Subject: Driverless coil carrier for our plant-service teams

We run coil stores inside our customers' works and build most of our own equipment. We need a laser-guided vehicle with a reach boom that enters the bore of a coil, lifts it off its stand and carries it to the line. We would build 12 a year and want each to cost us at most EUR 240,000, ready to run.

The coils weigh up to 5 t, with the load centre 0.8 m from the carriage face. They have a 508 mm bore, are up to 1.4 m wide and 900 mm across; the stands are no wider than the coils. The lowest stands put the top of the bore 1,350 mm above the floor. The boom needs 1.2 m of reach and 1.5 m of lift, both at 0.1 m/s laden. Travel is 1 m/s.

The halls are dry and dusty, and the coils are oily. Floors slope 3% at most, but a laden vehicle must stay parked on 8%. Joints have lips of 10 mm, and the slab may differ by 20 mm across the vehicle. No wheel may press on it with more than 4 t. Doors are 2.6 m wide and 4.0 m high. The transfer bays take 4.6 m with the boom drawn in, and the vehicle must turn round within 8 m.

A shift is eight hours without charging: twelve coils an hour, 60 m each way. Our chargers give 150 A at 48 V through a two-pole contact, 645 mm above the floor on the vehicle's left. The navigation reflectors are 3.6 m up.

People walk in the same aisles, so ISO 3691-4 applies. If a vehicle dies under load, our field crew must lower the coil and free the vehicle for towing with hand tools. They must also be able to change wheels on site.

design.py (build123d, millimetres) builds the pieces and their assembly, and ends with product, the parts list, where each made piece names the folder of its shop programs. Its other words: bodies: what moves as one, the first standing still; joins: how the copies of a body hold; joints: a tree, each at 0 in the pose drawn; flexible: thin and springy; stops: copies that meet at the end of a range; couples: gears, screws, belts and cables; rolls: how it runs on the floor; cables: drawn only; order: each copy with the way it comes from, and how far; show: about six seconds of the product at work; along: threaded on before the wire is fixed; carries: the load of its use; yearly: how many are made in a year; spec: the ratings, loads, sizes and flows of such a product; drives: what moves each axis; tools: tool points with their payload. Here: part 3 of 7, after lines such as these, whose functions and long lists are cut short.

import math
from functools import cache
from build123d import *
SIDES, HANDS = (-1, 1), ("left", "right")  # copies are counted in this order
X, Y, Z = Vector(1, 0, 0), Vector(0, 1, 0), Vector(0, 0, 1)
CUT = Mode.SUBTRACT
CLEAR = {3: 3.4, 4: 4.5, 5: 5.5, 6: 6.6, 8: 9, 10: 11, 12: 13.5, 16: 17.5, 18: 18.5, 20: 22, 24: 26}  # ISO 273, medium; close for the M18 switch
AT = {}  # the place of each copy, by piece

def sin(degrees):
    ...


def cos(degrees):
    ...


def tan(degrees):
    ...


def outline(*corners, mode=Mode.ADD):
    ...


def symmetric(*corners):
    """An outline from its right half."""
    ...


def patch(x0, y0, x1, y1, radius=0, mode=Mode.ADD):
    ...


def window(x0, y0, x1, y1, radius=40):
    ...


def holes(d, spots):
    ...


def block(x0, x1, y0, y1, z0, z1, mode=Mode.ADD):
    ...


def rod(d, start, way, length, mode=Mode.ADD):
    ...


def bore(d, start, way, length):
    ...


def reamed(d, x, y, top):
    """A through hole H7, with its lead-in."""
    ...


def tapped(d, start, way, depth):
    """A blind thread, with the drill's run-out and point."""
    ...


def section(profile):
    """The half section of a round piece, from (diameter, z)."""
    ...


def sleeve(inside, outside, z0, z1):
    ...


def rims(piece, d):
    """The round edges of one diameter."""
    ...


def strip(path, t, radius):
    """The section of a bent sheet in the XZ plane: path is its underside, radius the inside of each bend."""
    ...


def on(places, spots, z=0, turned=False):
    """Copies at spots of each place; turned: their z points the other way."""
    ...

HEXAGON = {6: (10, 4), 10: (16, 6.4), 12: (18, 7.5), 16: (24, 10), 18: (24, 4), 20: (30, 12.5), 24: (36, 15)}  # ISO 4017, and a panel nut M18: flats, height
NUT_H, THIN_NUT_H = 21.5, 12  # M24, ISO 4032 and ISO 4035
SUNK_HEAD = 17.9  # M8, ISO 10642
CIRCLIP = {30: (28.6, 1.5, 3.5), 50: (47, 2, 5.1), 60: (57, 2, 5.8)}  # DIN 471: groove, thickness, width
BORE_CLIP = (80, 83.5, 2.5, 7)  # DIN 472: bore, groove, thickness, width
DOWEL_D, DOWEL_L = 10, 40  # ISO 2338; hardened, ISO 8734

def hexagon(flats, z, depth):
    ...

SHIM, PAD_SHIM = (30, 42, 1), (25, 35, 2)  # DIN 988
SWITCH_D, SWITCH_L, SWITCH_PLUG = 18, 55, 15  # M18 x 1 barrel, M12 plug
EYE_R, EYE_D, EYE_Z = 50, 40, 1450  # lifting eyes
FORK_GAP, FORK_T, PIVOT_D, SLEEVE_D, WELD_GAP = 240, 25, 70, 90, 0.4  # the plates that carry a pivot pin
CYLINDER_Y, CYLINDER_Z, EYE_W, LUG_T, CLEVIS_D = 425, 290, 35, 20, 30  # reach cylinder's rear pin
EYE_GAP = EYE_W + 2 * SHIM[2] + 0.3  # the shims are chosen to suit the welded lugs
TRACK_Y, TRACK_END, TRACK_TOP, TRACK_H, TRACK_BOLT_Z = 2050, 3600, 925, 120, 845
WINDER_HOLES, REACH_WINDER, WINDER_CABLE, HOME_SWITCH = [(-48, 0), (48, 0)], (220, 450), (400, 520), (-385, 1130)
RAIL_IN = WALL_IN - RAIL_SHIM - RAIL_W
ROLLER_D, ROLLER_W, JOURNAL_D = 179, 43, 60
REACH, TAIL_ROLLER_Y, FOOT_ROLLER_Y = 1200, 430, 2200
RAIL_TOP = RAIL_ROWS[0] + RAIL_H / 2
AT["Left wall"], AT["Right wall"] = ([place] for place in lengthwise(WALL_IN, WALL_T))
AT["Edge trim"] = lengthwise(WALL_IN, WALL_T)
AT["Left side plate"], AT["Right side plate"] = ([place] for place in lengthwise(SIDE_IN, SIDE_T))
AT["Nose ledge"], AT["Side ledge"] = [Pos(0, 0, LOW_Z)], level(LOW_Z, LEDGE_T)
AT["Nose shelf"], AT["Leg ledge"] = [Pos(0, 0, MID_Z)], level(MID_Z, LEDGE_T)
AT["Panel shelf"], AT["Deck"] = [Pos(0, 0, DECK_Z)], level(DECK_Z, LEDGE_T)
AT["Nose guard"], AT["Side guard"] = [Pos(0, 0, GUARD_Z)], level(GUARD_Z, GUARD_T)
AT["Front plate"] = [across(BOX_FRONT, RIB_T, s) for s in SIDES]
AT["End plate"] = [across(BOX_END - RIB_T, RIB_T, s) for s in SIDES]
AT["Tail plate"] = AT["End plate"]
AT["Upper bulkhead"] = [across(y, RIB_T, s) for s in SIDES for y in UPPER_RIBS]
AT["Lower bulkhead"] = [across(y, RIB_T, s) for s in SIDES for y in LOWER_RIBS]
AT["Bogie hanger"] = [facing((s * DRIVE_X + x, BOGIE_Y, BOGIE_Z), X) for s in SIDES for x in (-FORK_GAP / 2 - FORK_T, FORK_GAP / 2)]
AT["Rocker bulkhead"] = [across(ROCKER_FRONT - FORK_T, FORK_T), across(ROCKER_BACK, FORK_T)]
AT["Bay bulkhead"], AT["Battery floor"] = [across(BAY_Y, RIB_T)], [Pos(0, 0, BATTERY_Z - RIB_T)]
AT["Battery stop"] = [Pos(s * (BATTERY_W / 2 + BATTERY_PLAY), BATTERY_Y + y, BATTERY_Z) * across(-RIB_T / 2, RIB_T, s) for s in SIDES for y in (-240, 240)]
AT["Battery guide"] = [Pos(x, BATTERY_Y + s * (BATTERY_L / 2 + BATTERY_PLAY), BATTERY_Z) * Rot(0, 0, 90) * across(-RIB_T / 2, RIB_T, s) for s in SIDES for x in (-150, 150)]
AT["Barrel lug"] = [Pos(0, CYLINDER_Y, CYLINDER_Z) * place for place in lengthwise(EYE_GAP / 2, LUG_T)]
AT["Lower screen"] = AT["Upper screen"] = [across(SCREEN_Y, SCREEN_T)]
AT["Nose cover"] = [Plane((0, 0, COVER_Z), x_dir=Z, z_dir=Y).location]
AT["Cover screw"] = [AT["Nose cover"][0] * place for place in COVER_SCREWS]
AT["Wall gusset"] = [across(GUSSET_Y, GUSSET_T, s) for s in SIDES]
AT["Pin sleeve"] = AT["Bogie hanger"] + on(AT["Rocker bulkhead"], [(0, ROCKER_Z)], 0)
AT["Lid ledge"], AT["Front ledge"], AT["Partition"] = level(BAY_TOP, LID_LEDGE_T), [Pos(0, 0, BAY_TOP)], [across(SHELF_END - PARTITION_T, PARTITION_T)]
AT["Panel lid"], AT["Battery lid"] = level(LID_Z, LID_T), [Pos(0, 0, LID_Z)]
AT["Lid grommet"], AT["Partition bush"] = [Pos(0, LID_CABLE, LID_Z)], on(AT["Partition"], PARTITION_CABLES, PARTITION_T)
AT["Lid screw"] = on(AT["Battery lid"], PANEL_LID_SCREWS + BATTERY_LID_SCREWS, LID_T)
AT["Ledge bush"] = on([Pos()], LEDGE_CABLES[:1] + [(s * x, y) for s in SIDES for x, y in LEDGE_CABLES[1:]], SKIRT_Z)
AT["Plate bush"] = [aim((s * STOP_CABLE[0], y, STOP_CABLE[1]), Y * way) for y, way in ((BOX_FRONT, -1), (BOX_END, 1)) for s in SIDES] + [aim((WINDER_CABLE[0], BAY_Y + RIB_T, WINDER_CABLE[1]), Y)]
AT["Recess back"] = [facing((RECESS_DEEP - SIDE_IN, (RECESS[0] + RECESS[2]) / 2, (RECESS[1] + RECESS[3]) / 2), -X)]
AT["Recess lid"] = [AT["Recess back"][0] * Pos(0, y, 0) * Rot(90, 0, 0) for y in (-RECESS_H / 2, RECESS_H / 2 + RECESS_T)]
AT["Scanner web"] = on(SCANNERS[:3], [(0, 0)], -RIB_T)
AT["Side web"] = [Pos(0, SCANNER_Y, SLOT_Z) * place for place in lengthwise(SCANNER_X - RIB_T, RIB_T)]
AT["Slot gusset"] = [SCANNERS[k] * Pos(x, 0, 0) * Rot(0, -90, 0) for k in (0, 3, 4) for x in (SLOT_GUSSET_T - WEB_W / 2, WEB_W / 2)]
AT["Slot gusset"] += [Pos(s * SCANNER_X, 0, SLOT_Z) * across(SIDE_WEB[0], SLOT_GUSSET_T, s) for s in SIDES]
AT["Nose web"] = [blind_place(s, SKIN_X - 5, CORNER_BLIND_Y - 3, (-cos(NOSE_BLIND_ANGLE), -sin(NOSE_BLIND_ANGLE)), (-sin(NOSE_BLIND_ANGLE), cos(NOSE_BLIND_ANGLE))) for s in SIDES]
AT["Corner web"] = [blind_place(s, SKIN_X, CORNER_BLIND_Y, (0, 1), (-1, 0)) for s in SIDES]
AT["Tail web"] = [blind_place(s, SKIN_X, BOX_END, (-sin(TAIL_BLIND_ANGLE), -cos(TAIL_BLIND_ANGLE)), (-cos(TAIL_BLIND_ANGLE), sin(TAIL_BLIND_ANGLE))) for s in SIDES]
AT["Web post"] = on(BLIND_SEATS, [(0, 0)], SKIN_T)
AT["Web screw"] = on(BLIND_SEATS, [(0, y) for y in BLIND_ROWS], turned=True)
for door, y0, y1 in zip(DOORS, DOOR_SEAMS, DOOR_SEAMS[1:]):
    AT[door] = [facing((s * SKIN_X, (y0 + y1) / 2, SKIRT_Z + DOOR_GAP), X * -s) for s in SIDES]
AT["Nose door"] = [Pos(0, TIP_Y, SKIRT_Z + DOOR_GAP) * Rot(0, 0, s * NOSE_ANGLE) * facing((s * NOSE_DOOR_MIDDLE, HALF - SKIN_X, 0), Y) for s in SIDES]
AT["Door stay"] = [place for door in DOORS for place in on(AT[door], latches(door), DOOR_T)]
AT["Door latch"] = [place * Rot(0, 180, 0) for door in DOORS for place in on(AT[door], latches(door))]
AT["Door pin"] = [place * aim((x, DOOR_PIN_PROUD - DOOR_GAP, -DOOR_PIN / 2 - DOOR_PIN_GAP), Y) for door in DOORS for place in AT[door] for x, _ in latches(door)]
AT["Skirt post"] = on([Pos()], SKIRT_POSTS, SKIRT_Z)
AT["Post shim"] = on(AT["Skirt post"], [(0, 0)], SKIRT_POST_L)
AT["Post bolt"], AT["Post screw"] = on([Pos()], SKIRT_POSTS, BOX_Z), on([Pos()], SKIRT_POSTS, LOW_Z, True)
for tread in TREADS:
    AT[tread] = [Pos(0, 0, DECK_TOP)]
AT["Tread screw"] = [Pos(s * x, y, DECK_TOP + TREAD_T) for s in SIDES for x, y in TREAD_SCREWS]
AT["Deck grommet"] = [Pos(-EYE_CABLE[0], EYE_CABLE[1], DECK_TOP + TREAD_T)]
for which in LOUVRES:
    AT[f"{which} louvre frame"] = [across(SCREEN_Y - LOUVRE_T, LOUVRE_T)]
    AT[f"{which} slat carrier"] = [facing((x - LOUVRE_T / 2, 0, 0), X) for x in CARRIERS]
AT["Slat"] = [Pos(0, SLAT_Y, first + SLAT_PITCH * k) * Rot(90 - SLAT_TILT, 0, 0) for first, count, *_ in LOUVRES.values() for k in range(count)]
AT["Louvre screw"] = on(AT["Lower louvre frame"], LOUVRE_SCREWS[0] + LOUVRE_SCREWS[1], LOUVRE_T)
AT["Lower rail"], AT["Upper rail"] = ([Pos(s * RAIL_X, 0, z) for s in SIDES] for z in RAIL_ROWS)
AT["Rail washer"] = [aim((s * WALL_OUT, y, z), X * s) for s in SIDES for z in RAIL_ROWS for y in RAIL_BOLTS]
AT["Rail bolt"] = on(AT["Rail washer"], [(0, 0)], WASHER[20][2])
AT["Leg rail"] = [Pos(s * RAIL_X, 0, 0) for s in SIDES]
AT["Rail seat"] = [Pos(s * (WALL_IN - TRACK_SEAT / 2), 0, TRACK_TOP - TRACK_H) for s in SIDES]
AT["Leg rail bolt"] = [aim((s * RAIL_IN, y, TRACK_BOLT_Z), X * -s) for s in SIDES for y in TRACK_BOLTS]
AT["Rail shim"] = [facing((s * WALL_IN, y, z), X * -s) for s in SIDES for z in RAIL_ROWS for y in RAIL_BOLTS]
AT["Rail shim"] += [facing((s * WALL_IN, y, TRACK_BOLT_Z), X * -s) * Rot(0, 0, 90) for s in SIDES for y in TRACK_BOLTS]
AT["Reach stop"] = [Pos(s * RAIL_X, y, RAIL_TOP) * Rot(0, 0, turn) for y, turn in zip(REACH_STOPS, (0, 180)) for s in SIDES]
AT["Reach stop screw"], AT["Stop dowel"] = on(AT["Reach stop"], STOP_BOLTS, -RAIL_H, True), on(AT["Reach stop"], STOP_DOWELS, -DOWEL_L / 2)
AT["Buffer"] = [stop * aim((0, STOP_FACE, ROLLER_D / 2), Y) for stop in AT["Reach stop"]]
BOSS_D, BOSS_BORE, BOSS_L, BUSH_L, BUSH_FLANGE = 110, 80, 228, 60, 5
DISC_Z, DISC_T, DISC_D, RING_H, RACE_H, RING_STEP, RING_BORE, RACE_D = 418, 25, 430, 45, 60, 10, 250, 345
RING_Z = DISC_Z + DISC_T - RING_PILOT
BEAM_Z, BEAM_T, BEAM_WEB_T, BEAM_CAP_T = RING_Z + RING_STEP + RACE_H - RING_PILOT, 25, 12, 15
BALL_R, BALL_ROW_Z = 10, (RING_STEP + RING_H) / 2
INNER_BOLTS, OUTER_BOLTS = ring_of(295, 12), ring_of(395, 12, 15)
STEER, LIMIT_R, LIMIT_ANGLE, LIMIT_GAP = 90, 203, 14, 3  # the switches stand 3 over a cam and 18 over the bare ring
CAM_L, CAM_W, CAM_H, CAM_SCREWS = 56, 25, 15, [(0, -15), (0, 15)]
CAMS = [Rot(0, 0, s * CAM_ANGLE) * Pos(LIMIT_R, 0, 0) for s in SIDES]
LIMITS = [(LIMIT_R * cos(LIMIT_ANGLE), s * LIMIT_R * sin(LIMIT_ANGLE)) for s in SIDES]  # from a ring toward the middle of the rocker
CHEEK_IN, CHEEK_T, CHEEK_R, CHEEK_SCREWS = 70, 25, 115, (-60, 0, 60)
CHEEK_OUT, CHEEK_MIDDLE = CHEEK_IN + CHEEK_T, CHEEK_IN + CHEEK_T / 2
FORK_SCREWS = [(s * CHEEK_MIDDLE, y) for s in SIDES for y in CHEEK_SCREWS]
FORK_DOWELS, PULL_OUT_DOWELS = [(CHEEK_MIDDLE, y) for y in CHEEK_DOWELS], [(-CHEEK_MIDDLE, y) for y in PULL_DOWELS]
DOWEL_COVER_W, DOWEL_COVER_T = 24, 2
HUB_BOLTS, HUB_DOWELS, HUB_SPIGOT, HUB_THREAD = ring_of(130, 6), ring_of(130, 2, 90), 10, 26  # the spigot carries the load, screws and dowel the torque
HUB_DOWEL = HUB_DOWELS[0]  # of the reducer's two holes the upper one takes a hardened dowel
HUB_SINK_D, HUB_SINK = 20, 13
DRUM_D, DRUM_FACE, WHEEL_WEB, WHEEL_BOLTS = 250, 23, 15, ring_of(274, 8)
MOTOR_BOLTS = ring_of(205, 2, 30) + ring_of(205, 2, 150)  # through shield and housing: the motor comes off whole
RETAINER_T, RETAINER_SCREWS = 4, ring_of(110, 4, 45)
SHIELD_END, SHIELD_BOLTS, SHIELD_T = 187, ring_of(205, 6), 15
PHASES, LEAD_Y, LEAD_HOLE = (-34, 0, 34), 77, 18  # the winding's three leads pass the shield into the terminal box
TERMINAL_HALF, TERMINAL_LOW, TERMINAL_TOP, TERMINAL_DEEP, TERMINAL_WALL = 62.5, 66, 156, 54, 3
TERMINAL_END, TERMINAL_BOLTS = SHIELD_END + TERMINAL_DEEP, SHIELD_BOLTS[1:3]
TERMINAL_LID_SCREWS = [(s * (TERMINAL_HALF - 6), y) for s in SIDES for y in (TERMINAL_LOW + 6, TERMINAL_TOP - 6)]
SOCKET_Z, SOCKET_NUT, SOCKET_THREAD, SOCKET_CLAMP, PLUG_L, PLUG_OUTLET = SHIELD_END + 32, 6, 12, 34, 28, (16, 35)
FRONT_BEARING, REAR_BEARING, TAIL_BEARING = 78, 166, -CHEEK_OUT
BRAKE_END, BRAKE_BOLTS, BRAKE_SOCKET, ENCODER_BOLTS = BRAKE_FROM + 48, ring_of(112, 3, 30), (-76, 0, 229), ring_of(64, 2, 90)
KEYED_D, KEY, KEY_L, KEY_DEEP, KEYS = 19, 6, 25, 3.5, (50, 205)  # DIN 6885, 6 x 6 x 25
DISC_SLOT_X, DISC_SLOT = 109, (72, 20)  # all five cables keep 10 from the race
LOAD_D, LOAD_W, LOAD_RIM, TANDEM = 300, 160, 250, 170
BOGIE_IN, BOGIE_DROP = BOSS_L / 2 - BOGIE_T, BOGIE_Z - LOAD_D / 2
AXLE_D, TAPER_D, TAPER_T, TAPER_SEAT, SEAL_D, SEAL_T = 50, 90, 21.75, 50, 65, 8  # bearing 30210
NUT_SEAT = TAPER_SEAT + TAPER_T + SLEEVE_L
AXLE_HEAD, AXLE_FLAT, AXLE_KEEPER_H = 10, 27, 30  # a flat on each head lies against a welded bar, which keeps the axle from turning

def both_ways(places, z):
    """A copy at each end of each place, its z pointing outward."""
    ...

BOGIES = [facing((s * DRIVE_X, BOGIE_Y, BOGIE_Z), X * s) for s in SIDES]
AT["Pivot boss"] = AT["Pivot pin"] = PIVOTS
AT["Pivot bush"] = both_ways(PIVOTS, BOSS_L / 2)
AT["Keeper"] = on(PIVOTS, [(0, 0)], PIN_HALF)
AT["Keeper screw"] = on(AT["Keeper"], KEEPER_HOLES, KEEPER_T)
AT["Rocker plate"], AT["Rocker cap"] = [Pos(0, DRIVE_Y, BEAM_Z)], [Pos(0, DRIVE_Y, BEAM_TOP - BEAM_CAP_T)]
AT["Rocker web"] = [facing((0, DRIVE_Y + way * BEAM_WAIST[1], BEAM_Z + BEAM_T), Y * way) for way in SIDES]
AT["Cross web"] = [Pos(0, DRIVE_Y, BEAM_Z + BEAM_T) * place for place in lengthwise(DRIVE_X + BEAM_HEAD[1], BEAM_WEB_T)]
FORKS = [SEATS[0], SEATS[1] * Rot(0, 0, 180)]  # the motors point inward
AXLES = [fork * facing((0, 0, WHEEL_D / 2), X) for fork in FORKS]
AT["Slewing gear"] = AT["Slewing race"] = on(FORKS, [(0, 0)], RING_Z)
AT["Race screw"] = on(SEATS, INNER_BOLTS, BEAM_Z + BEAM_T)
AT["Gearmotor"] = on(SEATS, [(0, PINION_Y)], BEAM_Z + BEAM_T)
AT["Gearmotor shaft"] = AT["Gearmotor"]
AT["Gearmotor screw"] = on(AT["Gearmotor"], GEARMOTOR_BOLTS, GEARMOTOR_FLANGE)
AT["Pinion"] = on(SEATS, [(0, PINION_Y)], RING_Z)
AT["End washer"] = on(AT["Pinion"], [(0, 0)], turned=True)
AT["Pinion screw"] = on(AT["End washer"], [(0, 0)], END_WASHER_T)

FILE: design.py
AT["Limit switch"] = on(FORKS, LIMITS, RING_Z + RING_H + CAM_H + LIMIT_GAP)
AT["Stop cam"] = [ring * Pos(0, 0, RING_H) * cam for ring in AT["Slewing gear"] for cam in CAMS] + on(FORKS, [(LIMIT_R, 0)], BEAM_Z, True)  # two on each ring, then the two stops
AT["Cam screw"] = on(AT["Stop cam"], CAM_SCREWS, CAM_H - 0.3)
AT["Fork disc"] = on(FORKS, [(0, 0)], DISC_Z)
AT["Gear screw"] = on(FORKS, OUTER_BOLTS, DISC_Z, True)
AT["Dowel cover"] = on(FORKS, [(-CHEEK_MIDDLE, 0)], DISC_Z + DISC_T)
AT["Fork screw"] = [fork * Pos(x, y, DISC_Z + DISC_T + DOWEL_COVER_T * (x < 0)) for fork in FORKS for x, y in FORK_SCREWS]
AT["Fork dowel"], AT["Pull-out dowel"] = (on(FORKS, spots, DISC_Z + DISC_T - DOWEL_L) for spots in (FORK_DOWELS, PULL_OUT_DOWELS))
AT["Disc bush"] = on(FORKS, [(DISC_SLOT_X, 0)], DISC_Z + DISC_T)
AT["Motor plate"], AT["Bearing plate"] = on(AXLES, [(0, 0)], CHEEK_IN), on(AXLES, [(0, 0)], -CHEEK_OUT)
for piece in ("Reducer carrier", "Reducer drum", "Reducer input", "Drive rim", "Drive tyre", "Motor housing", "End shield", "Motor shaft", "Stator", "Rotor", "Friction plate", "Brake", "Brake disc", "Encoder", "Encoder hub"):
    AT[piece] = AXLES

AT["Wheel screw"] = on(AXLES, WHEEL_BOLTS, DRUM_FACE - WHEEL_WEB, True)
AT["Hub screw"], AT["Hub dowel"] = on(AXLES, HUB_BOLTS, CHEEK_OUT - HUB_SINK), on(AXLES, [HUB_DOWEL], CHEEK_IN - DOWEL_L / 2)
AT["Motor screw"] = on(AXLES, MOTOR_BOLTS, SHIELD_END)
AT["Terminal box"] = AT["Terminal lid"] = AXLES
AT["Terminal box screw"], AT["Terminal lid screw"] = on(AXLES, TERMINAL_BOLTS, SHIELD_END + TERMINAL_WALL), on(AXLES, TERMINAL_LID_SCREWS, TERMINAL_END + TERMINAL_WALL)
AT["Motor socket"] = [axle * Plane((x, TERMINAL_TOP, SOCKET_Z), x_dir=X, z_dir=Y).location for axle in AXLES for x in PHASES]
AT["Socket nut"] = on(AT["Motor socket"], [(0, 0)], -TERMINAL_WALL, True)
AT["Motor plug"] = [socket * Pos(0, 0, SOCKET_NUT) * Rot(0, 0, 11 * turn) for socket, turn in zip(AT["Motor socket"], (-1, 0, 1) * 2)]  # toward the slot in the disc
AT["Shield screw"] = on(AXLES, [spot for spot in SHIELD_BOLTS if spot not in TERMINAL_BOLTS], SHIELD_END)
AT["Brake screw"] = on(AXLES, BRAKE_BOLTS, BRAKE_END)
AT["Retainer"] = on(AXLES, [(0, 0)], -CHEEK_OUT, True)
AT["Retainer screw"] = on(AT["Retainer"], RETAINER_SCREWS, RETAINER_T)
AT["Encoder screw"] = on(AXLES, ENCODER_BOLTS, BRAKE_END + 3)
AT["Key"] = [axle * Plane((0, KEYED_D / 2 - KEY_DEEP, z), x_dir=Z, z_dir=Y).location for axle in AXLES for z in KEYS]
AT["Motor bearing inner"] = AT["Motor bearing outer"] = [axle * Pos(0, 0, z) for axle in AXLES for z in (FRONT_BEARING, REAR_BEARING)]
AT["Wave washer"] = on(AXLES, [(0, 0)], REAR_BEARING + 15)
AT["Drum bearing inner"] = AT["Drum bearing outer"] = on(AXLES, [(0, 0)], TAIL_BEARING)
AT["Inner cheek"], AT["Outer cheek"] = on(BOGIES, [(0, 0)], -BOSS_L / 2), on(BOGIES, [(0, 0)], BOGIE_IN)
AT["Load hub"] = AT["Load tyre"] = on(BOGIES, [(s * TANDEM, -BOGIE_DROP) for s in SIDES])
AT["Load axle"] = [hub * Rot(0, 0, turn) for hub, turn in zip(AT["Load hub"], (180, 0) * 2)]
AT["Axle keeper"] = on(BOGIES, [(0, -BOGIE_DROP)], -BOSS_L / 2 - AXLE_HEAD)
AT["Taper cup"] = AT["Taper cone"] = both_ways(AT["Load hub"], TAPER_SEAT)
AT["Wheel seal"] = both_ways(AT["Load hub"], LOAD_W / 2 - SEAL_T)
AT["Wheel spacer"], AT["Setting sleeve"] = (both_ways(AT["Load hub"], TAPER_SEAT + TAPER_T)[k::2] for k in range(2))
AT["Locknut"] = on(AT["Load hub"], [(0, 0)], NUT_SEAT)


# ================================================================ mast

MAST_HALF, MAST_Y, MAST_D, MAST_W, MAST_T, MAST_FOOT, MAST_TOP = 410, 1975, 230, 85, 25, 240, 3490
MAST_END, MAST_MIDDLE = MAST_Y + MAST_D, MAST_Y + MAST_D / 2
PLATE_T, HEAVY_T = 25, 40
LIFT_DOWN, LIFT_UP = 1100, 400
ROLLER_Z = (2250, 2950)  # the carriage's rollers
STOP_BAR, STOP_BAR_X, STOP_BAR_L = 50, 355, MAST_D - 2 * MAST_T - 0.4
LIFT_STOPS = (ROLLER_Z[0] - LIFT_DOWN - (ROLLER_D + STOP_BAR) / 2, ROLLER_Z[1] + LIFT_UP + (ROLLER_D + STOP_BAR) / 2)
RAM_Y, RAM_SPIGOT, LIFT_WINDER = 2040, 40, (200, 2150)
WIRE_END, WIRE_STUD = 12, 9  # where the encoders' wires are made fast
TIE_H, MID_TIE_Y, ANCHOR_Z, ANCHOR_FRONT = 280, 1850, 1400, 1780
ANCHOR_TOP = ANCHOR_Z + HEAVY_T
RAM_LUG_HOLES, PIPE_X, PIPE_Y = [(-22, 1935), (22, 1935)], 190, 1915
FLOAT, GUIDE_HOLE = 5, 16.5  # the ram's lug and the slim rails slide on shoulder screws, with this much room for the weldment's error
MAST_EYE_Z = 3410
HEAD_Z, HEAD_TIP, HEAD_WEB_Y, HEAD_ANGLE, HEAD_WING, HEAD_HOLE, HEAD_HOLE_AT = (3000, 3300), 1690, 1800, 22, 430, 120, 232
HEAD_WEB_H = HEAD_Z[1] - HEAD_Z[0] - HEAVY_T
HEAD_WEB = ([(-HEAD_WING, 0), (0, 0), (HEAD_WING * cos(2 * HEAD_ANGLE), HEAD_WING * sin(2 * HEAD_ANGLE))], 15, 30)
TROLLEY_Y, TROLLEY_Z, TROLLEY_TOP = 280, 1250, 1480
TROLLEY_OUT = MAST_HALF + PLATE_T
REACH_ROLLERS = [(TAIL_ROLLER_Y, RAIL_TOP + ROLLER_D / 2), (FOOT_ROLLER_Y, TRACK_TOP + ROLLER_D / 2)]
ARM_Y, ARM_W, ARM_Z, ARM_T, ARM_SCREWS = 875, 150, 1514, 6, (-55, 55)
BRACE_ANGLE, BRACE_W, BRACE_FOOT, BRACE_END = 39, 90, 358, 2130
CROSS_Y, CROSS_T = 300, 15
SLIM, SLIM_X, SLIM_Y = 45, 250, 1825
CHAIN_X, CHAIN_PITCH, WRAP = 89, 31.75, 10  # leaf chain BL1066, ISO 4347; links on the sheave
CHAIN_R = CHAIN_PITCH / 2 / sin(90 / WRAP)
CHAIN_RUN = CHAIN_R * cos(90 / WRAP)


def brace_z(y):
    """The upper edge of the braces."""
    return TROLLEY_TOP + (y - BRACE_FOOT) * tan(BRACE_ANGLE)


@cache
def make_upright():
    with BuildPart() as upright:  # rolled mast channel; its back is at y = 0
        with BuildSketch():
            patch(-MAST_D / 2, 0, MAST_D / 2, MAST_W)
            window(MAST_T - MAST_D / 2, MAST_T, MAST_D / 2 - MAST_T, MAST_W, 0)
        extrude(amount=MAST_TOP - MAST_FOOT)
        for z in LIFT_STOPS:
            bore(CLEAR[16], (-MAST_D / 2, MAST_HALF - STOP_BAR_X, z - MAST_FOOT), X, MAST_D)
        bore(EYE_D, (-MAST_D / 2, MAST_HALF - STOP_BAR_X, MAST_EYE_Z - MAST_FOOT), X, MAST_D)  # lifting eye, above the rollers' track
    return upright.part


@cache
def make_foot_plate():
    with BuildPart() as plate:
        with BuildSketch():
            patch(-MAST_HALF, MAST_Y - PLATE_T, MAST_HALF, MAST_END)
            holes(5, [(LIFT_WINDER[0] + x, LIFT_WINDER[1] + y) for x, y in WINDER_HOLES])
        extrude(amount=HEAVY_T)
        reamed(RAM_SPIGOT, 0, RAM_Y, HEAVY_T)
    return plate.part


@cache
def make_mast_tie():
    with BuildPart() as tie:
        with BuildSketch():
            patch(-MAST_HALF, 0, MAST_HALF, TIE_H)
            holes(100, [(0, TIE_H - 100)])
        extrude(amount=PLATE_T)
        tapped(6, (REACH_WINDER[0], REACH_WINDER[1] - MAST_FOOT, PLATE_T), -Z, WIRE_STUD + 2)
    return tie.part


@cache
def make_anchor_plate():
    with BuildPart() as plate:
        with BuildSketch():
            symmetric((MAST_HALF, ANCHOR_FRONT), (MAST_HALF, MAST_Y), (150, MAST_Y, 20), (125, MAST_Y + 25, 20), (55, MAST_Y + 25, 10), (30, MAST_Y, 10))
            holes(CLEAR[24], [(s * CHAIN_X, RAM_Y - CHAIN_RUN) for s in SIDES])
            holes(CLEAR[12], [(s * SLIM_X, SLIM_Y) for s in SIDES])
            holes(12, RAM_LUG_HOLES)
            holes(60, [(s * PIPE_X, PIPE_Y) for s in SIDES])
        extrude(amount=HEAVY_T)
    return plate.part


@cache
def make_head_ring():
    with BuildPart() as ring:
        with BuildSketch():
            symmetric((0, HEAD_TIP, 200), (490, 1900, 40), (465, MAST_END, 10), (MAST_HALF, MAST_END), (MAST_HALF, MAST_Y), (MAST_HALF - MAST_W, MAST_Y), (0, 1845, 100))
            holes(GUIDE_HOLE, [(s * SLIM_X, SLIM_Y) for s in SIDES])
            holes(10, [(s * MAST_HALF, MAST_Y) for s in SIDES])  # clear of the uprights' corners
        extrude(amount=HEAVY_T)
    return ring.part


@cache
def make_head_web():
    with BuildPart() as web:
        extrude(strip(*HEAD_WEB), HEAD_WEB_H / 2, both=True)
        with Locations(Pos(-HEAD_HOLE_AT, 0, 0), Rot(0, -2 * HEAD_ANGLE, 0) * Pos(HEAD_HOLE_AT, 0, 0)):
            Cylinder(HEAD_HOLE / 2, 4 * HEAD_WEB[1], mode=CUT)
    return web.part


@cache
def make_head_gusset():
    with BuildPart() as gusset:
        with BuildSketch():
            outline((MAST_Y, 0), (MAST_Y, 75), (MAST_Y - 60, 70, 20), (MAST_Y - 115, 10), (MAST_Y - 115, 0))
        extrude(amount=HEAD_WEB[1])
    return gusset.part


@cache
def make_trolley_plate():
    y0, y1, low = ARM_Y - ARM_W / 2, ARM_Y + ARM_W / 2, TRACK_TOP - 5
    with BuildPart() as plate:
        with BuildSketch():
            outline((TROLLEY_Y, TROLLEY_Z, 40), (MID_TIE_Y, TROLLEY_Z, 60), (MAST_Y, low, 40), (FOOT_ROLLER_Y + 100, low, 50), (FOOT_ROLLER_Y + 100, 1110, 50), (MAST_END, 1250), (MAST_END, TROLLEY_TOP, 10),
                    (y1, TROLLEY_TOP, 15), (y1, ARM_Z), (y0, ARM_Z), (y0, TROLLEY_TOP, 15), (TROLLEY_Y, TROLLEY_TOP, 10))
            holes(JOURNAL_D + WELD_GAP, REACH_ROLLERS)
        extrude(amount=PLATE_T)
        for y in ARM_SCREWS:
            tapped(8, (ARM_Y + y, ARM_Z, PLATE_T / 2), -Y, 18)
    return plate.part


@cache
def make_brace():
    with BuildPart() as brace:
        with BuildSketch():
            outline((CROSS_Y, TROLLEY_TOP), (392, 1606, EYE_R), (460, brace_z(460), 15), (BRACE_END, brace_z(BRACE_END), 3), (BRACE_END, brace_z(BRACE_END) - BRACE_W / cos(BRACE_ANGLE), 3),
                    (BRACE_FOOT + BRACE_W / sin(BRACE_ANGLE), TROLLEY_TOP))
            holes(EYE_D, [(402, 1535)])  # lifting eye
        extrude(amount=PLATE_T)
    return brace.part


@cache
def make_cross_plate():
    with BuildPart() as plate:
        with BuildSketch():
            symmetric((MAST_HALF, 0), (MAST_HALF, 410), (MAST_HALF - 12, 410), (310, 220, 50))
        extrude(amount=CROSS_T)
    return plate.part


@cache
def make_stop_bar():
    with BuildPart() as bar:
        block(-STOP_BAR / 2, STOP_BAR / 2, -STOP_BAR / 2, STOP_BAR / 2, 0, STOP_BAR_L)
        tapped(16, (0, 0, 0), Z, 30)
        tapped(16, (0, 0, STOP_BAR_L), -Z, 30)
    return bar.part


# Rollers on welded stubs
RING_W, RING_D, ROLLER_FLANGE, STUB_D, STUB_TIP = 31, 100, 205, 80, 5
ROLLER_RECESS = (ROLLER_W - RING_W) / 2
REACH_STUB = RAIL_IN - 1 + ROLLER_RECESS - TROLLEY_OUT
STUB_FLANGE = (140, 16, 50)  # diameter, thickness and end of the cone: a reach stub is welded round this flange with a throat of 10
CARRIAGE_IN, LIFT_STUB, PAD_SPIGOT = 290, 26, 25
PAD_T = MAST_HALF - MAST_T - 0.5 - (CARRIAGE_IN + PLATE_T + LIFT_STUB + RING_W + STUB_TIP + PAD_SHIM[2])  # shims of 0 to 4 suit the pads to the welded mast


def groove(d, z):
    """DIN 471, for a circlip that lies from z upward."""
    root, t, _ = CIRCLIP[d]
    revolve(sleeve(root, d + 1, z, z + t + 0.15), Axis.Z, mode=CUT)


@cache
def make_stub(shoulder):
    tip, spigot, (wide, thick, cone) = shoulder + RING_W + STUB_TIP, JOURNAL_D, STUB_FLANGE
    foot = [(wide, 0), (wide, thick), (STUB_D, cone)] if shoulder == REACH_STUB else [(STUB_D, 0)]
    with BuildPart() as stub:
        revolve(section([(0, -PLATE_T), (spigot - 6, -PLATE_T), (spigot, 3 - PLATE_T), (spigot, 0), *foot, (STUB_D, shoulder - 1), (STUB_D - 2, shoulder), (JOURNAL_D + 0.01, shoulder),
                         (JOURNAL_D + 0.01, tip - 1), (JOURNAL_D - 2, tip), (0, tip)]), Axis.Z)
        groove(JOURNAL_D, shoulder + RING_W)
        if shoulder == LIFT_STUB:
            revolve(section([(0, tip), (PAD_SPIGOT + 2, tip), (PAD_SPIGOT, tip - 1), (PAD_SPIGOT, tip - 16), (0, tip - 16 - PAD_SPIGOT / 2 / tan(59))]), Axis.Z, mode=CUT)
    return stub.part


@cache
def make_thrust_pad():
    with BuildPart() as pad:
        revolve(section([(0, -14), (PAD_SPIGOT - 1, -14), (PAD_SPIGOT + 0.05, -13), (PAD_SPIGOT + 0.05, 0), (50, 0), (50, PAD_T - 2), (46, PAD_T), (0, PAD_T)]), Axis.Z)
    return pad.part


@cache
def make_roller_core():
    with BuildPart() as core:
        revolve(sleeve(JOURNAL_D, RING_D, 0, RING_W), Axis.Z)
        chamfer(rims(core, JOURNAL_D), 0.6)
        with Locations((0, 0, RING_W / 2)):
            Torus(RING_D / 2, BALL_R)
    return core.part


@cache
def make_roller(flanged):
    z0, z1 = -ROLLER_RECESS, RING_W + ROLLER_RECESS
    near = [(RING_D + 20, z0 - 10), (ROLLER_FLANGE, z0 - 10), (ROLLER_FLANGE, z0 - 2), (ROLLER_FLANGE - 10, z0), (ROLLER_D, z0)] if flanged else [(RING_D + 20, z0), (ROLLER_D - 6, z0), (ROLLER_D, z0 + 3)]
    with BuildPart() as roller:
        revolve(section([(RING_D + 0.1, 0), (RING_D + 14, 0), *near, (ROLLER_D, z1 - 3), (ROLLER_D - 6, z1), (RING_D + 20, z1), (RING_D + 14, RING_W), (RING_D + 0.1, RING_W)]), Axis.Z)
        with Locations((0, 0, RING_W / 2)):
            Torus(RING_D / 2, BALL_R + 0.05, mode=CUT)
    return roller.part


# Reach cylinder 63/40
ROD_LUG, PISTON_L, BORE_FROM, SPARE_STROKE = 50, 50, 60, 25  # the buffers stop the mast before the piston meets either end
ROD_PIN_Y = MAST_Y - PLATE_T - ROD_LUG
PISTON_AT = BORE_FROM + SPARE_STROKE
BORE_TO = PISTON_AT + PISTON_L + REACH + SPARE_STROKE
REACH_PORTS = (BORE_FROM + 2, BORE_TO + 5)
CLEVIS_HALF = EYE_GAP / 2 + LUG_T + 0.35


def cylinder_eye(z, way):
    rod(66, (-EYE_W / 2, 0, z), X, EYE_W)
    block(-EYE_W / 2, EYE_W / 2, -20, 20, z, z + 45 * way)
    bore(CLEVIS_D, (-EYE_W / 2, 0, z), X, EYE_W)


@cache
def make_reach_barrel():
    with BuildPart() as barrel:
        revolve(section([(0, 42), (78, 42), (78, BORE_TO + 40), (40.1, BORE_TO + 40), (40.1, BORE_TO), (63, BORE_TO), (63, BORE_FROM), (0, BORE_FROM)]), Axis.Z)
        cylinder_eye(0, 1)
        for z in REACH_PORTS:
            block(35, 72, -14, 14, z - 14, z + 14)  # elbow fittings
    return barrel.part


@cache
def make_reach_rod():
    eye = ROD_PIN_Y - CYLINDER_Y
    with BuildPart() as piston:
        revolve(section([(0, PISTON_AT), (62.9, PISTON_AT), (62.9, PISTON_AT + PISTON_L), (40, PISTON_AT + PISTON_L), (40, eye - 40), (0, eye - 40)]), Axis.Z)
        cylinder_eye(eye, -1)
    return piston.part


def plain_pin(d, half):
    return [(0, -half), (d - 2, -half), (d, 1 - half), (d, half - 1), (d - 2, half), (0, half)]


@cache
def make_grooved_pin(d, fit, seat):
    """A pin with a circlip at each end, seat from its middle."""
    with BuildPart() as pin:
        revolve(section(plain_pin(d + fit, seat + 7)), Axis.Z)
        groove(d, seat)
        groove(d, -seat - CIRCLIP[d][1] - 0.15)
    return pin.part


# Ram 100/63, crosshead, sheaves and chains
RAM_D, RAM_TOP, GLAND_L, RAM_PISTON, RAM_ROD, RAM_THREAD = 115, 1900, 60, 80, 63, 36
RAM_FLOOR = RAM_TOP - GLAND_L - RAM_PISTON - (LIFT_DOWN + LIFT_UP) / 2
RAM_LUG_T, RAM_LUG_Z, RAM_FOOT, RAM_PORT_Z = 15, ANCHOR_TOP + FLOAT, MAST_FOOT - 25, RAM_FLOOR + 20
CROSSHEAD_W, CROSSHEAD_D, CROSSHEAD_Z, CROSSHEAD_TOP, SHEAVE_Z = 90, 100, 2520, 2837, 2715
SHEAVE_D, SHEAVE_IN, SHEAVE_OUT, SHEAVE_BEARING, CABLE_GROOVE_X = 215, 50, 144, (50, 80, 40), 134  # bearing NNF 5010
LINK_R, LINK_WAIST, LINK_T, CHAIN_W, NOSE_LINKS, FAR_LINKS = 15, 22, 4.9, 62, 19, 11
LACING = [-6, -5, -3, -1, 1, 3, 5, 6]  # 6 x 6: where inner and outer plates change over, in plates from the middle
GROOVE_W, GROOVE_CORNER = 65, 3  # ISO 4347: 1.05 pin lengths between the flanges, and a tread of 5 pitches or more; its corners centre the plates
BEARING_X = CHAIN_X - SHEAVE_BEARING[2] / 2
SHEAVE_SPACERS = (BEARING_X - CROSSHEAD_W / 2, SHEAVE_OUT + 2 - BEARING_X - SHEAVE_BEARING[2])
GUARD_HALF, GUARD_DEEP, CHAIN_GUARD_T, GUARD_SCREWS = 150, 105, 15, [(0, -30), (0, 30)]
FLAG_SCREWS, FLAG_T = (-130, -60), 3
ANCHOR_HEAD, ANCHOR_PIN = 25, 67
ANCHOR_H = ANCHOR_PIN + CHAIN_PITCH + LINK_R


@cache
def make_ram_barrel():
    with BuildPart() as barrel:  # its foot tube bears all the thrust; its lug only steadies it
        revolve(section([(0, RAM_FOOT), (RAM_SPIGOT - 3, RAM_FOOT), (RAM_SPIGOT - 0.1, RAM_FOOT + 3), (RAM_SPIGOT - 0.1, MAST_FOOT), (RAM_D, MAST_FOOT), (RAM_D, RAM_TOP), (RAM_ROD + 0.1, RAM_TOP),
                         (RAM_ROD + 0.1, RAM_TOP - GLAND_L), (100, RAM_TOP - GLAND_L), (100, RAM_FLOOR), (0, RAM_FLOOR)]), Axis.Z)
        bore(100, (0, 0, MAST_FOOT + 20), Z, RAM_FLOOR - MAST_FOOT - 50)
        bore(6, (0, 0, MAST_FOOT + 30), Y, RAM_D)  # vent
        block(-40, 40, RAM_LUG_HOLES[0][1] - RAM_Y - 20, -51, RAM_LUG_Z, RAM_LUG_Z + RAM_LUG_T)
        for x, y in RAM_LUG_HOLES:
            bore(CLEAR[16], (x, y - RAM_Y, RAM_LUG_Z), Z, RAM_LUG_T)
        bore(12, (0, 0, RAM_FOOT), Z, 28)
        block(-16, 16, -95, -52, RAM_PORT_Z - 16, RAM_PORT_Z + 16)  # hose-burst valve
    return barrel.part


@cache
def make_ram_rod():
    foot = RAM_FLOOR + LIFT_DOWN / 2
    with BuildPart() as piston:
        revolve(section([(0, foot), (99.9, foot), (99.9, foot + RAM_PISTON), (RAM_ROD, foot + RAM_PISTON), (RAM_ROD, CROSSHEAD_Z), (RAM_THREAD, CROSSHEAD_Z), (RAM_THREAD, CROSSHEAD_Z + 45), (0, CROSSHEAD_Z + 45)]), Axis.Z)
    return piston.part


@cache
def make_crosshead():
    low, high = CROSSHEAD_Z - SHEAVE_Z, CROSSHEAD_TOP - SHEAVE_Z
    with BuildPart() as head:  # the axle lies along z
        block(-CROSSHEAD_D / 2, CROSSHEAD_D / 2, low, high, -CROSSHEAD_W / 2, CROSSHEAD_W / 2)
        reamed(AXLE_D, 0, 0, CROSSHEAD_W / 2)
        tapped(RAM_THREAD, (0, low, 0), Y, 50)
        for _, x in GUARD_SCREWS:
            tapped(8, (x, high, 0), -Y, 18)
    return head.part


@cache
def make_sheave():
    tread, half, seat, cable = 2 * (CHAIN_R - LINK_R) - 0.04, GROOVE_W / 2, SHEAVE_BEARING[1], 2 * CHAIN_R - 7
    with BuildPart() as sheave:
        revolve(section([(seat + 2, SHEAVE_IN), (SHEAVE_D - 2, SHEAVE_IN), (SHEAVE_D, SHEAVE_IN + 1), (SHEAVE_D, CHAIN_X - half), (tread + 2 * GROOVE_CORNER, CHAIN_X - half),
                         (tread, CHAIN_X - half + GROOVE_CORNER), (tread, CHAIN_X + half - GROOVE_CORNER), (tread + 2 * GROOVE_CORNER, CHAIN_X + half), (SHEAVE_D, CHAIN_X + half),
                         (SHEAVE_D, CABLE_GROOVE_X - 4), (cable, CABLE_GROOVE_X - 4), (cable, CABLE_GROOVE_X + 4), (SHEAVE_D, CABLE_GROOVE_X + 4), (SHEAVE_D, SHEAVE_OUT - 1), (SHEAVE_D - 2, SHEAVE_OUT),
                         (seat - 7, SHEAVE_OUT), (seat - 7, BEARING_X + SHEAVE_BEARING[2]), (seat - 0.02, BEARING_X + SHEAVE_BEARING[2]), (seat - 0.02, SHEAVE_IN + 1)]), Axis.Z)
        revolve(sleeve(seat - 1, BORE_CLIP[1], BEARING_X - BORE_CLIP[2] - 0.15, BEARING_X), Axis.Z, mode=CUT)  # DIN 472: shoulder and circlip hold the outer ring both ways
    return sheave.part


@cache
def link_plates(outer):
    """The six plates of one link, from the origin along x."""
    with BuildSketch() as plate:
        with Locations((0, 0), (CHAIN_PITCH, 0)):
            Circle(LINK_R)
        patch(0, -LINK_WAIST / 2, CHAIN_PITCH, LINK_WAIST / 2)
    return [Pos(0, 0, z0 * LINK_T + 0.2) * Solid.extrude(plate.sketch.face(), Z * ((z1 - z0) * LINK_T - 0.4)) for z0, z1 in list(zip(LACING, LACING[1:]))[not outer::2]]


@cache
def make_chain():
    """The links that travel with the sheave; the two runs that change their length are drawn among the cables"""
    pins = [Vector(-CHAIN_RUN, CHAIN_PITCH * (0.5 - k)) for k in range(NOSE_LINKS, 0, -1)]
    pins += [Vector(-CHAIN_R * cos(180 * (k + 0.5) / WRAP), CHAIN_R * sin(180 * (k + 0.5) / WRAP)) for k in range(WRAP)]
    pins += [Vector(CHAIN_RUN, CHAIN_PITCH * (0.5 - k)) for k in range(1, FAR_LINKS + 1)]
    leaves = [Plane(a, x_dir=b - a, z_dir=Z).location * leaf for k, (a, b) in enumerate(zip(pins, pins[1:])) for leaf in link_plates(k % 2 == 0)]
    with BuildPart() as chain:
        with Locations(*pins):
            Cylinder(5.5, CHAIN_W)
        add(leaves)
    return chain.part

@cache
def make_chain_anchor():
    first_link = [Plane((0, 0, ANCHOR_PIN), x_dir=Z, z_dir=X).location * leaf for leaf in link_plates(False)]
    with BuildPart() as anchor:  # a comb, drawn in one with its pin and the chain's first link
        rod(24, (0, 0, ANCHOR_HEAD), -Z, ANCHOR_HEAD + HEAVY_T + NUT_H + 12)
        block(-CHAIN_W / 2, CHAIN_W / 2, -16, 16, ANCHOR_HEAD, ANCHOR_PIN + LINK_R)
        for x0, x1 in list(zip(LACING, LACING[1:]))[1::2]:
            block(x0 * LINK_T, x1 * LINK_T, -16, 16, ANCHOR_PIN - LINK_R - 2, ANCHOR_H, CUT)
        rod(11, (-CHAIN_W / 2 - 3, 0, ANCHOR_PIN), X, CHAIN_W + 6)
        add(first_link)
    return anchor.part


@cache
def make_chain_guard():
    with BuildPart() as guard:
        with BuildSketch():
            RectangleRounded(2 * GUARD_HALF, 2 * GUARD_DEEP, 5)
            holes(CLEAR[8], GUARD_SCREWS)
        extrude(amount=CHAIN_GUARD_T)
        for x in FLAG_SCREWS:
            tapped(6, (x, -GUARD_DEEP, CHAIN_GUARD_T / 2), Y, 16)
    return guard.part


@cache
def make_flag():
    with BuildPart() as flag:
        with BuildSketch():
            patch(FLAG_SCREWS[0] - 15, 0, FLAG_SCREWS[1] + 20, 175, 3)
            holes(CLEAR[6], [(x, CHAIN_GUARD_T / 2) for x in FLAG_SCREWS])
        extrude(amount=FLAG_T)
    return flag.part


# Carriage and boom
CARRIAGE_Y, CARRIAGE_Z, CARRIAGE_TOP = 2020, 2000, 3050
RAM_WAY = 140  # the carriage's anchor plate is scalloped to this diameter where it passes the ram's barrel
FACE_Y, FACE_Z, FACE_TOP, FACE_HALF = 2250, 1460, 3130, 320
LIFT_ROLLERS = [(MAST_MIDDLE + s * (MAST_D / 2 - MAST_T - ROLLER_D / 2), z) for s, z in zip(SIDES, ROLLER_Z)]
FLANGE_Y, FLANGE_HALF, FLANGE_Z, FLANGE_H, SHEAR_KEY = FACE_Y + HEAVY_T, 180, 1975, 520, 30
BOOM_BOLTS = [(s * 135, FLANGE_Z + 50 + 140 * k) for s in SIDES for k in range(4)]
BOOM_Y, BOOM_END, BOOM_HALF, BOOM_LOW, BOOM_TOP, BOOM_TAPER, TIP_T, TIP_COVER_T = FLANGE_Y + HEAVY_T, 4120, 80, 2085, 2372, 1, 12, 8
BOOM_L, BOOM_EYE_Z, LOAD_CENTRE = BOOM_END - TIP_T - TIP_COVER_T - BOOM_Y, 2240, 800
TIP_SCREWS = [(s * 42, BOOM_EYE_Z + z) for s in SIDES for z in (-65, 65)]
LOAD_EYE_Z = FLANGE_Z + FLANGE_H + 40  # a laser looks along the boom at the coil, and tells whether it is there and how far out
FACE_WINDOWS = ((1560, 1730), (1850, 1910))
TOP_BAR_T, LOW_BAR_T, BOOM_WEB_T, PANEL_T, WEAR_T, COIL_LIP = 40, 30, 12, 3, 12, 20  # the tip cap stands a lip above the wear strip
PANEL_SCREWS = [(y, z) for y in (2510, 3170, 3830) for z in (2175, 2295)]
WEAR_SCREWS = [(0, BOOM_Y + 85 + 320 * k) for k in range(6)]
LOW_BAR_RISE, LOW_BAR_DEEP = BOOM_L * tan(BOOM_TAPER), LOW_BAR_T / cos(BOOM_TAPER)


@cache
def make_carriage_side():
    with BuildPart() as side:
        with BuildSketch():
            outline((CARRIAGE_Y, CARRIAGE_Z, 60), (FACE_Y - 20, FACE_Z + 40), (FACE_Y, FACE_Z + 40), (FACE_Y, CARRIAGE_TOP), (CARRIAGE_Y, CARRIAGE_TOP, 50))
            holes(JOURNAL_D + WELD_GAP, LIFT_ROLLERS)
        extrude(amount=PLATE_T)
    return side.part


@cache
def make_face_plate():
    with BuildPart() as plate:
        with BuildSketch():
            patch(-FACE_HALF, FACE_Z, FACE_HALF, FACE_TOP, 20)
            holes(24, BOOM_BOLTS)
            holes(60, [(0, BOOM_EYE_Z)])
            holes(SWITCH_D, [(0, LOAD_EYE_Z)])
            for z0, z1 in FACE_WINDOWS:
                window(-220, z0, 220, z1, 25)
        extrude(amount=HEAVY_T)
    return plate.part


@cache
def make_carriage_anchor():
    with BuildPart() as plate:
        with BuildSketch():
            patch(-CARRIAGE_IN, RAM_Y + RAM_D / 2 + 2.5, CARRIAGE_IN, FACE_Y)
            holes(RAM_WAY, [(0, RAM_Y)])
            holes(CLEAR[24], [(s * CHAIN_X, RAM_Y + CHAIN_RUN) for s in SIDES])
        extrude(amount=HEAVY_T)
        tapped(6, (*LIFT_WINDER, 0), Z, WIRE_STUD + 2)
    return plate.part


@cache
def make_shear_key():
    with BuildPart() as key:
        block(-FLANGE_HALF, FLANGE_HALF, 0, SHEAR_KEY, -SHEAR_KEY, 0)
    return key.part


@cache
def make_boom_flange():
    with BuildPart() as flange:
        with BuildSketch():
            patch(-FLANGE_HALF, FLANGE_Z, FLANGE_HALF, FLANGE_Z + FLANGE_H, 15)
            holes(CLEAR[24], BOOM_BOLTS)
            holes(60, [(0, BOOM_EYE_Z)])
        extrude(amount=HEAVY_T)
    return flange.part


@cache
def make_top_bar():
    with BuildPart() as bar:
        block(-BOOM_HALF, BOOM_HALF, BOOM_Y, BOOM_Y + BOOM_L, 0, TOP_BAR_T)
        for x, y in WEAR_SCREWS:
            tapped(8, (x, y, TOP_BAR_T), -Z, 16)
    return bar.part


@cache
def make_low_bar():
    with BuildPart() as bar:
        with BuildSketch(Plane.YZ):
            skew = LOW_BAR_T * tan(BOOM_TAPER)
            outline((0, 0), (BOOM_L / cos(BOOM_TAPER), 0), (BOOM_L / cos(BOOM_TAPER) + skew, LOW_BAR_T), (skew, LOW_BAR_T))
        extrude(amount=BOOM_HALF, both=True)
    return bar.part


def boom_side(inset):
    low, high = BOOM_LOW + LOW_BAR_DEEP + inset, BOOM_TOP - TOP_BAR_T - inset
    outline((BOOM_Y + inset, low), (BOOM_Y + BOOM_L - inset, low + LOW_BAR_RISE), (BOOM_Y + BOOM_L - inset, high), (BOOM_Y + inset, high))


@cache
def make_boom_web():
    with BuildPart() as web:
        with BuildSketch():
            boom_side(0)
            holes(6, PANEL_SCREWS)
        extrude(amount=BOOM_WEB_T)
    return web.part


@cache
def make_boom_panel():
    with BuildPart() as panel:
        with BuildSketch():
            boom_side(5)
            holes(CLEAR[6], PANEL_SCREWS)
        extrude(amount=PANEL_T)
    return panel.part


@cache
def make_tip_cap():
    with BuildPart() as cap:  # its upper edge keeps a coil from sliding off
        with BuildSketch():
            patch(-BOOM_HALF, BOOM_LOW + LOW_BAR_RISE, BOOM_HALF, BOOM_TOP + WEAR_T + COIL_LIP, 10)
            holes(60, [(0, BOOM_EYE_Z)])
            holes(8, TIP_SCREWS)
        extrude(amount=TIP_T)
    return cap.part


@cache
def make_tip_cover():
    with BuildPart() as cover:  # comes off with the sensor, its nut and its plug
        with BuildSketch():
            patch(-BOOM_HALF, BOOM_LOW + LOW_BAR_RISE, BOOM_HALF, BOOM_TOP, 10)
            holes(SWITCH_D, [(0, BOOM_EYE_Z)])
        extrude(amount=TIP_COVER_T)
        with Locations(*((x, z, TIP_COVER_T) for x, z in TIP_SCREWS)):
            CounterSinkHole(CLEAR[8] / 2, SUNK_HEAD / 2 + 0.3, counter_sink_angle=90)
    return cover.part


@cache
def make_wear_strip():
    with BuildPart() as wear:  # polyurethane of 90 Shore A: it grips an oiled coil with 0.3, and the hardest stop or start asks 0.14
        block(5 - BOOM_HALF, BOOM_HALF - 5, BOOM_Y + 15, BOOM_Y + BOOM_L - 15, 0, WEAR_T)
        with Locations(*((x, y, WEAR_T) for x, y in WEAR_SCREWS)):
            CounterSinkHole(CLEAR[8] / 2, SUNK_HEAD / 2 + 1, counter_sink_angle=90)
    return wear.part


# The mast's electrics and valves, on two bright rails
SLIM_FACE, SLIM_L = SLIM_Y - SLIM / 2, HEAD_Z[0] - ANCHOR_TOP - FLOAT
BAR_Z, BAR_W, BAR_T = (1700, 2095), 45, 6
CABINET_HALF, CABINET_Z, CABINET_H, CABINET_D, CABINET_T, CABINET_DOOR = 170, 1660, 460, 155, 2, 20
CABINET_SCREWS, CABINET_LOCK = [(s * 140, z - CABINET_Z) for s in SIDES for z in BAR_Z], (-95, 233)
GLANDS, GLAND_Z = dict(zip("raise load reference encoder supply bus valves tip pressure lower".split(), range(-144, 145, 32))), 90
VALVE_Z, VALVE_HALF, VALVE_D, VALVE_T, VALVE_SCREW_Z = 1560, 395, 200, 4, 1525
VALVE_SHELF = ([(0, 60), (0, 0), (VALVE_D, 0), (VALVE_D, 20)], VALVE_T, 4)
VALVE_X, VALVE_Y, VALVE_H, VALVE_BOLTS = 275, 1705, 65, [(-58, -40), (58, 40)]
SHELF_SLOT = (1660, 1750)
BAND_D, BAND_W, BAND_Z, BAND_SCREW_X = 116, 14, VALVE_Z + VALVE_H + 80, -200  # the accumulator's clamp
REFERENCE_X, REFERENCE_Z, REFERENCE_SCREWS, REFERENCE_T = -302, 2940, (-18, 18), 6
HOME_GAP = 16  # the home switch stays clear of the mast when the buffers give
BOARD_L, BOARD_W, BOARD_T, BOARD_HIGH = 160, 100, 1.6, 12
BOARD_HOLES, CABINET_BOARD = [(s * (BOARD_L / 2 - 5), t * (BOARD_W / 2 - 5)) for s in SIDES for t in SIDES], (0, 200)


@cache
def make_slim_rail():
    with BuildPart() as rail:
        block(-SLIM / 2, SLIM / 2, -SLIM / 2, SLIM / 2, 0, SLIM_L)
        tapped(12, (0, 0, 0), Z, 26)
        tapped(12, (0, 0, SLIM_L), -Z, 26)
        for z in (VALVE_SCREW_Z, *BAR_Z):
            tapped(8, (0, -SLIM / 2, z - ANCHOR_TOP), Y, 18)
        for z in REFERENCE_SCREWS:
            tapped(6, (0, SLIM / 2, REFERENCE_Z + z - ANCHOR_TOP), -Y, 14)
    return rail.part


@cache
def make_cabinet_bar():
    with BuildPart() as bar:
        with BuildSketch():
            Rectangle(2 * SLIM_X + SLIM, BAR_W)
            holes(CLEAR[8], [(s * SLIM_X, 0) for s in SIDES])
            holes(6, [(x, 0) for x, _ in CABINET_SCREWS[::2]] + [(BAND_SCREW_X, BAND_Z - BAR_Z[0])])
        extrude(amount=BAR_T)
    return bar.part


@cache
def make_reference_plate():
    with BuildPart() as plate:
        with BuildSketch():
            patch(REFERENCE_X - 35, -30, SLIM / 2 - SLIM_X, 30, 3)
            holes(CLEAR[6], [(-SLIM_X, z) for z in REFERENCE_SCREWS])
            holes(SWITCH_D, [(REFERENCE_X, 0)])
        extrude(amount=REFERENCE_T)
    return plate.part


@cache
def make_cabinet():
    deep, inner, (x, y) = CABINET_D - CABINET_DOOR, CABINET_HALF - CABINET_T, CABINET_LOCK
    with BuildPart() as box:
        block(-CABINET_HALF, CABINET_HALF, 0, CABINET_H, 0, deep)
        block(3 - CABINET_HALF, CABINET_HALF - 3, 3, CABINET_H - 3, deep, deep + 12)  # rim
        block(-inner, inner, CABINET_T, CABINET_H - CABINET_T, CABINET_T, deep - CABINET_T, CUT)
        block(12 - CABINET_HALF, CABINET_HALF - 12, 12, CABINET_H - 12, CABINET_T, CABINET_D, CUT)
        block(5 - CABINET_HALF, x + 12, y - 12, y + 12, deep + 4, CABINET_D - CABINET_T)  # keeper of the lock
        bore(8, (x, y, deep), Z, CABINET_DOOR)
        for u, v in CABINET_SCREWS:
            bore(CLEAR[6], (u, v, 0), Z, CABINET_T)
        for u, v in BOARD_HOLES:
            rod(8, (CABINET_BOARD[0] + u, CABINET_BOARD[1] + v, CABINET_T), Z, BOARD_HIGH)
            bore(3, (CABINET_BOARD[0] + u, CABINET_BOARD[1] + v, CABINET_T + 2), Z, BOARD_HIGH)
        for u in GLANDS.values():
            rod(24, (u, 0, GLAND_Z), -Y, 20)
            bore(13, (u, CABINET_T, GLAND_Z), -Y, 25)
    return box.part


@cache
def make_cabinet_door():
    with BuildPart() as door:  # its hinges and gasket are left out
        block(-CABINET_HALF, CABINET_HALF, 0, CABINET_H, CABINET_D - CABINET_DOOR + 1, CABINET_D)
        block(2.6 - CABINET_HALF, CABINET_HALF - 2.6, 2.6, CABINET_H - 2.6, 0, CABINET_D - CABINET_T, CUT)
        bore(CLEAR[8], (*CABINET_LOCK, CABINET_D), -Z, CABINET_T)
    return door.part


@cache
def make_cabinet_lock():
    with BuildPart() as lock:
        with BuildSketch():
            RectangleRounded(28, 36, 4)
        extrude(amount=6)
        bore(14, (0, 0, 6), -Z, 3)
        rod(8, (0, 0, 0), -Z, 14)
    return lock.part


@cache
def make_valve_shelf():
    with BuildPart() as shelf:  # drawn upside down: x runs from the rails toward the nose
        extrude(strip(*VALVE_SHELF), VALVE_HALF, both=True)
        for s in SIDES:
            bore(CLEAR[8], (0, s * SLIM_X, VALVE_Z - VALVE_SCREW_Z), X, VALVE_T)
        with BuildSketch():
            holes_at = [(SLIM_FACE - VALVE_Y - s * y, -s * (VALVE_X + x)) for s in SIDES for x, y in VALVE_BOLTS]
            with Locations(*holes_at):
                Circle(CLEAR[8] / 2)
            patch(SLIM_FACE - SHELF_SLOT[1], -CABINET_HALF, SLIM_FACE - SHELF_SLOT[0], CABINET_HALF, 15)
        extrude(amount=VALVE_T, mode=CUT)
    return shelf.part


@cache
def make_valve_block():
    with BuildPart() as valve:  # its coil points to the middle
        block(-70, 70, -55, 55, 0, VALVE_H)
        rod(38, (-70, -25, 32), -X, 50)
        rod(12, (42, -32, VALVE_H), Z, 12)  # manual override: screwed in, it opens the poppet, so that a dead vehicle lowers its load or pumps it up by hand
        rod(26, (42, -32, VALVE_H + 12), Z, 14)
        rod(24, (70, 0, 32), X, 22)
        rod(24, (0, 55, 32), Y, 14)
        rod(24, (0, -55, 32), -Y, 22)
        for x, y in VALVE_BOLTS:
            bore(8, (x, y, 0), Z, 16)
        bore(18, (0, 0, VALVE_H), -Z, 16)
    return valve.part


PRESSURE_H = 70


@cache
def make_pressure_sensor():
    with BuildPart() as sensor:  # on the ram's side of the lowering valve
        add(hexagon(HEXAGON[SWITCH_D][0], 0, 10))
        revolve(section([(0, -12), (SWITCH_D, -12), (SWITCH_D, 10), (22, 10), (22, PRESSURE_H - SWITCH_PLUG), (12, PRESSURE_H - SWITCH_PLUG), (12, PRESSURE_H), (0, PRESSURE_H)]), Axis.Z)
    return sensor.part


@cache
def make_accumulator():
    with BuildPart() as vessel:
        with Locations((0, 0, BAND_Z - VALVE_Z - VALVE_H)):
            Sphere(55)
            Cylinder(BAND_D / 2, BAND_W)
        rod(41, (0, 0, 0), Z, 32)
        rod(28, (0, 0, 125), Z, 15)
        rod(18, (0, 0, 0), -Z, 12)
        rod(16, (0, 0, 140), Z, 18)
    return vessel.part


@cache
def make_accumulator_clamp():
    x, y, half = BAND_SCREW_X + VALVE_X, SLIM_FACE - BAR_T - VALVE_Y, BAND_W / 2
    with BuildPart() as band:
        rod(BAND_D + 4, (0, 0, -half), Z, BAND_W)
        block(-BAND_D / 2 - 20, 0, -6, 6, -half, half)  # lugs and draw screw
        rod(8, (-BAND_D / 2 - 11, -18, 0), Y, 36)
        block(x - 35, x - 32, 0, y, -half, half)  # stay and foot
        block(x - 35, x + 12, y - 3, y, -half, half)
        bore(CLEAR[6], (x, y, 0), -Y, 3)
        bore(BAND_D, (0, 0, -half), Z, BAND_W)
    return band.part


@cache
def make_charging_cap():
    with BuildPart() as cap:
        revolve(section([(16, 0), (38, 0), (38, 30), (32, 35), (0, 35), (0, 20), (16, 20)]), Axis.Z)
    return cap.part


WINDER_H = 85
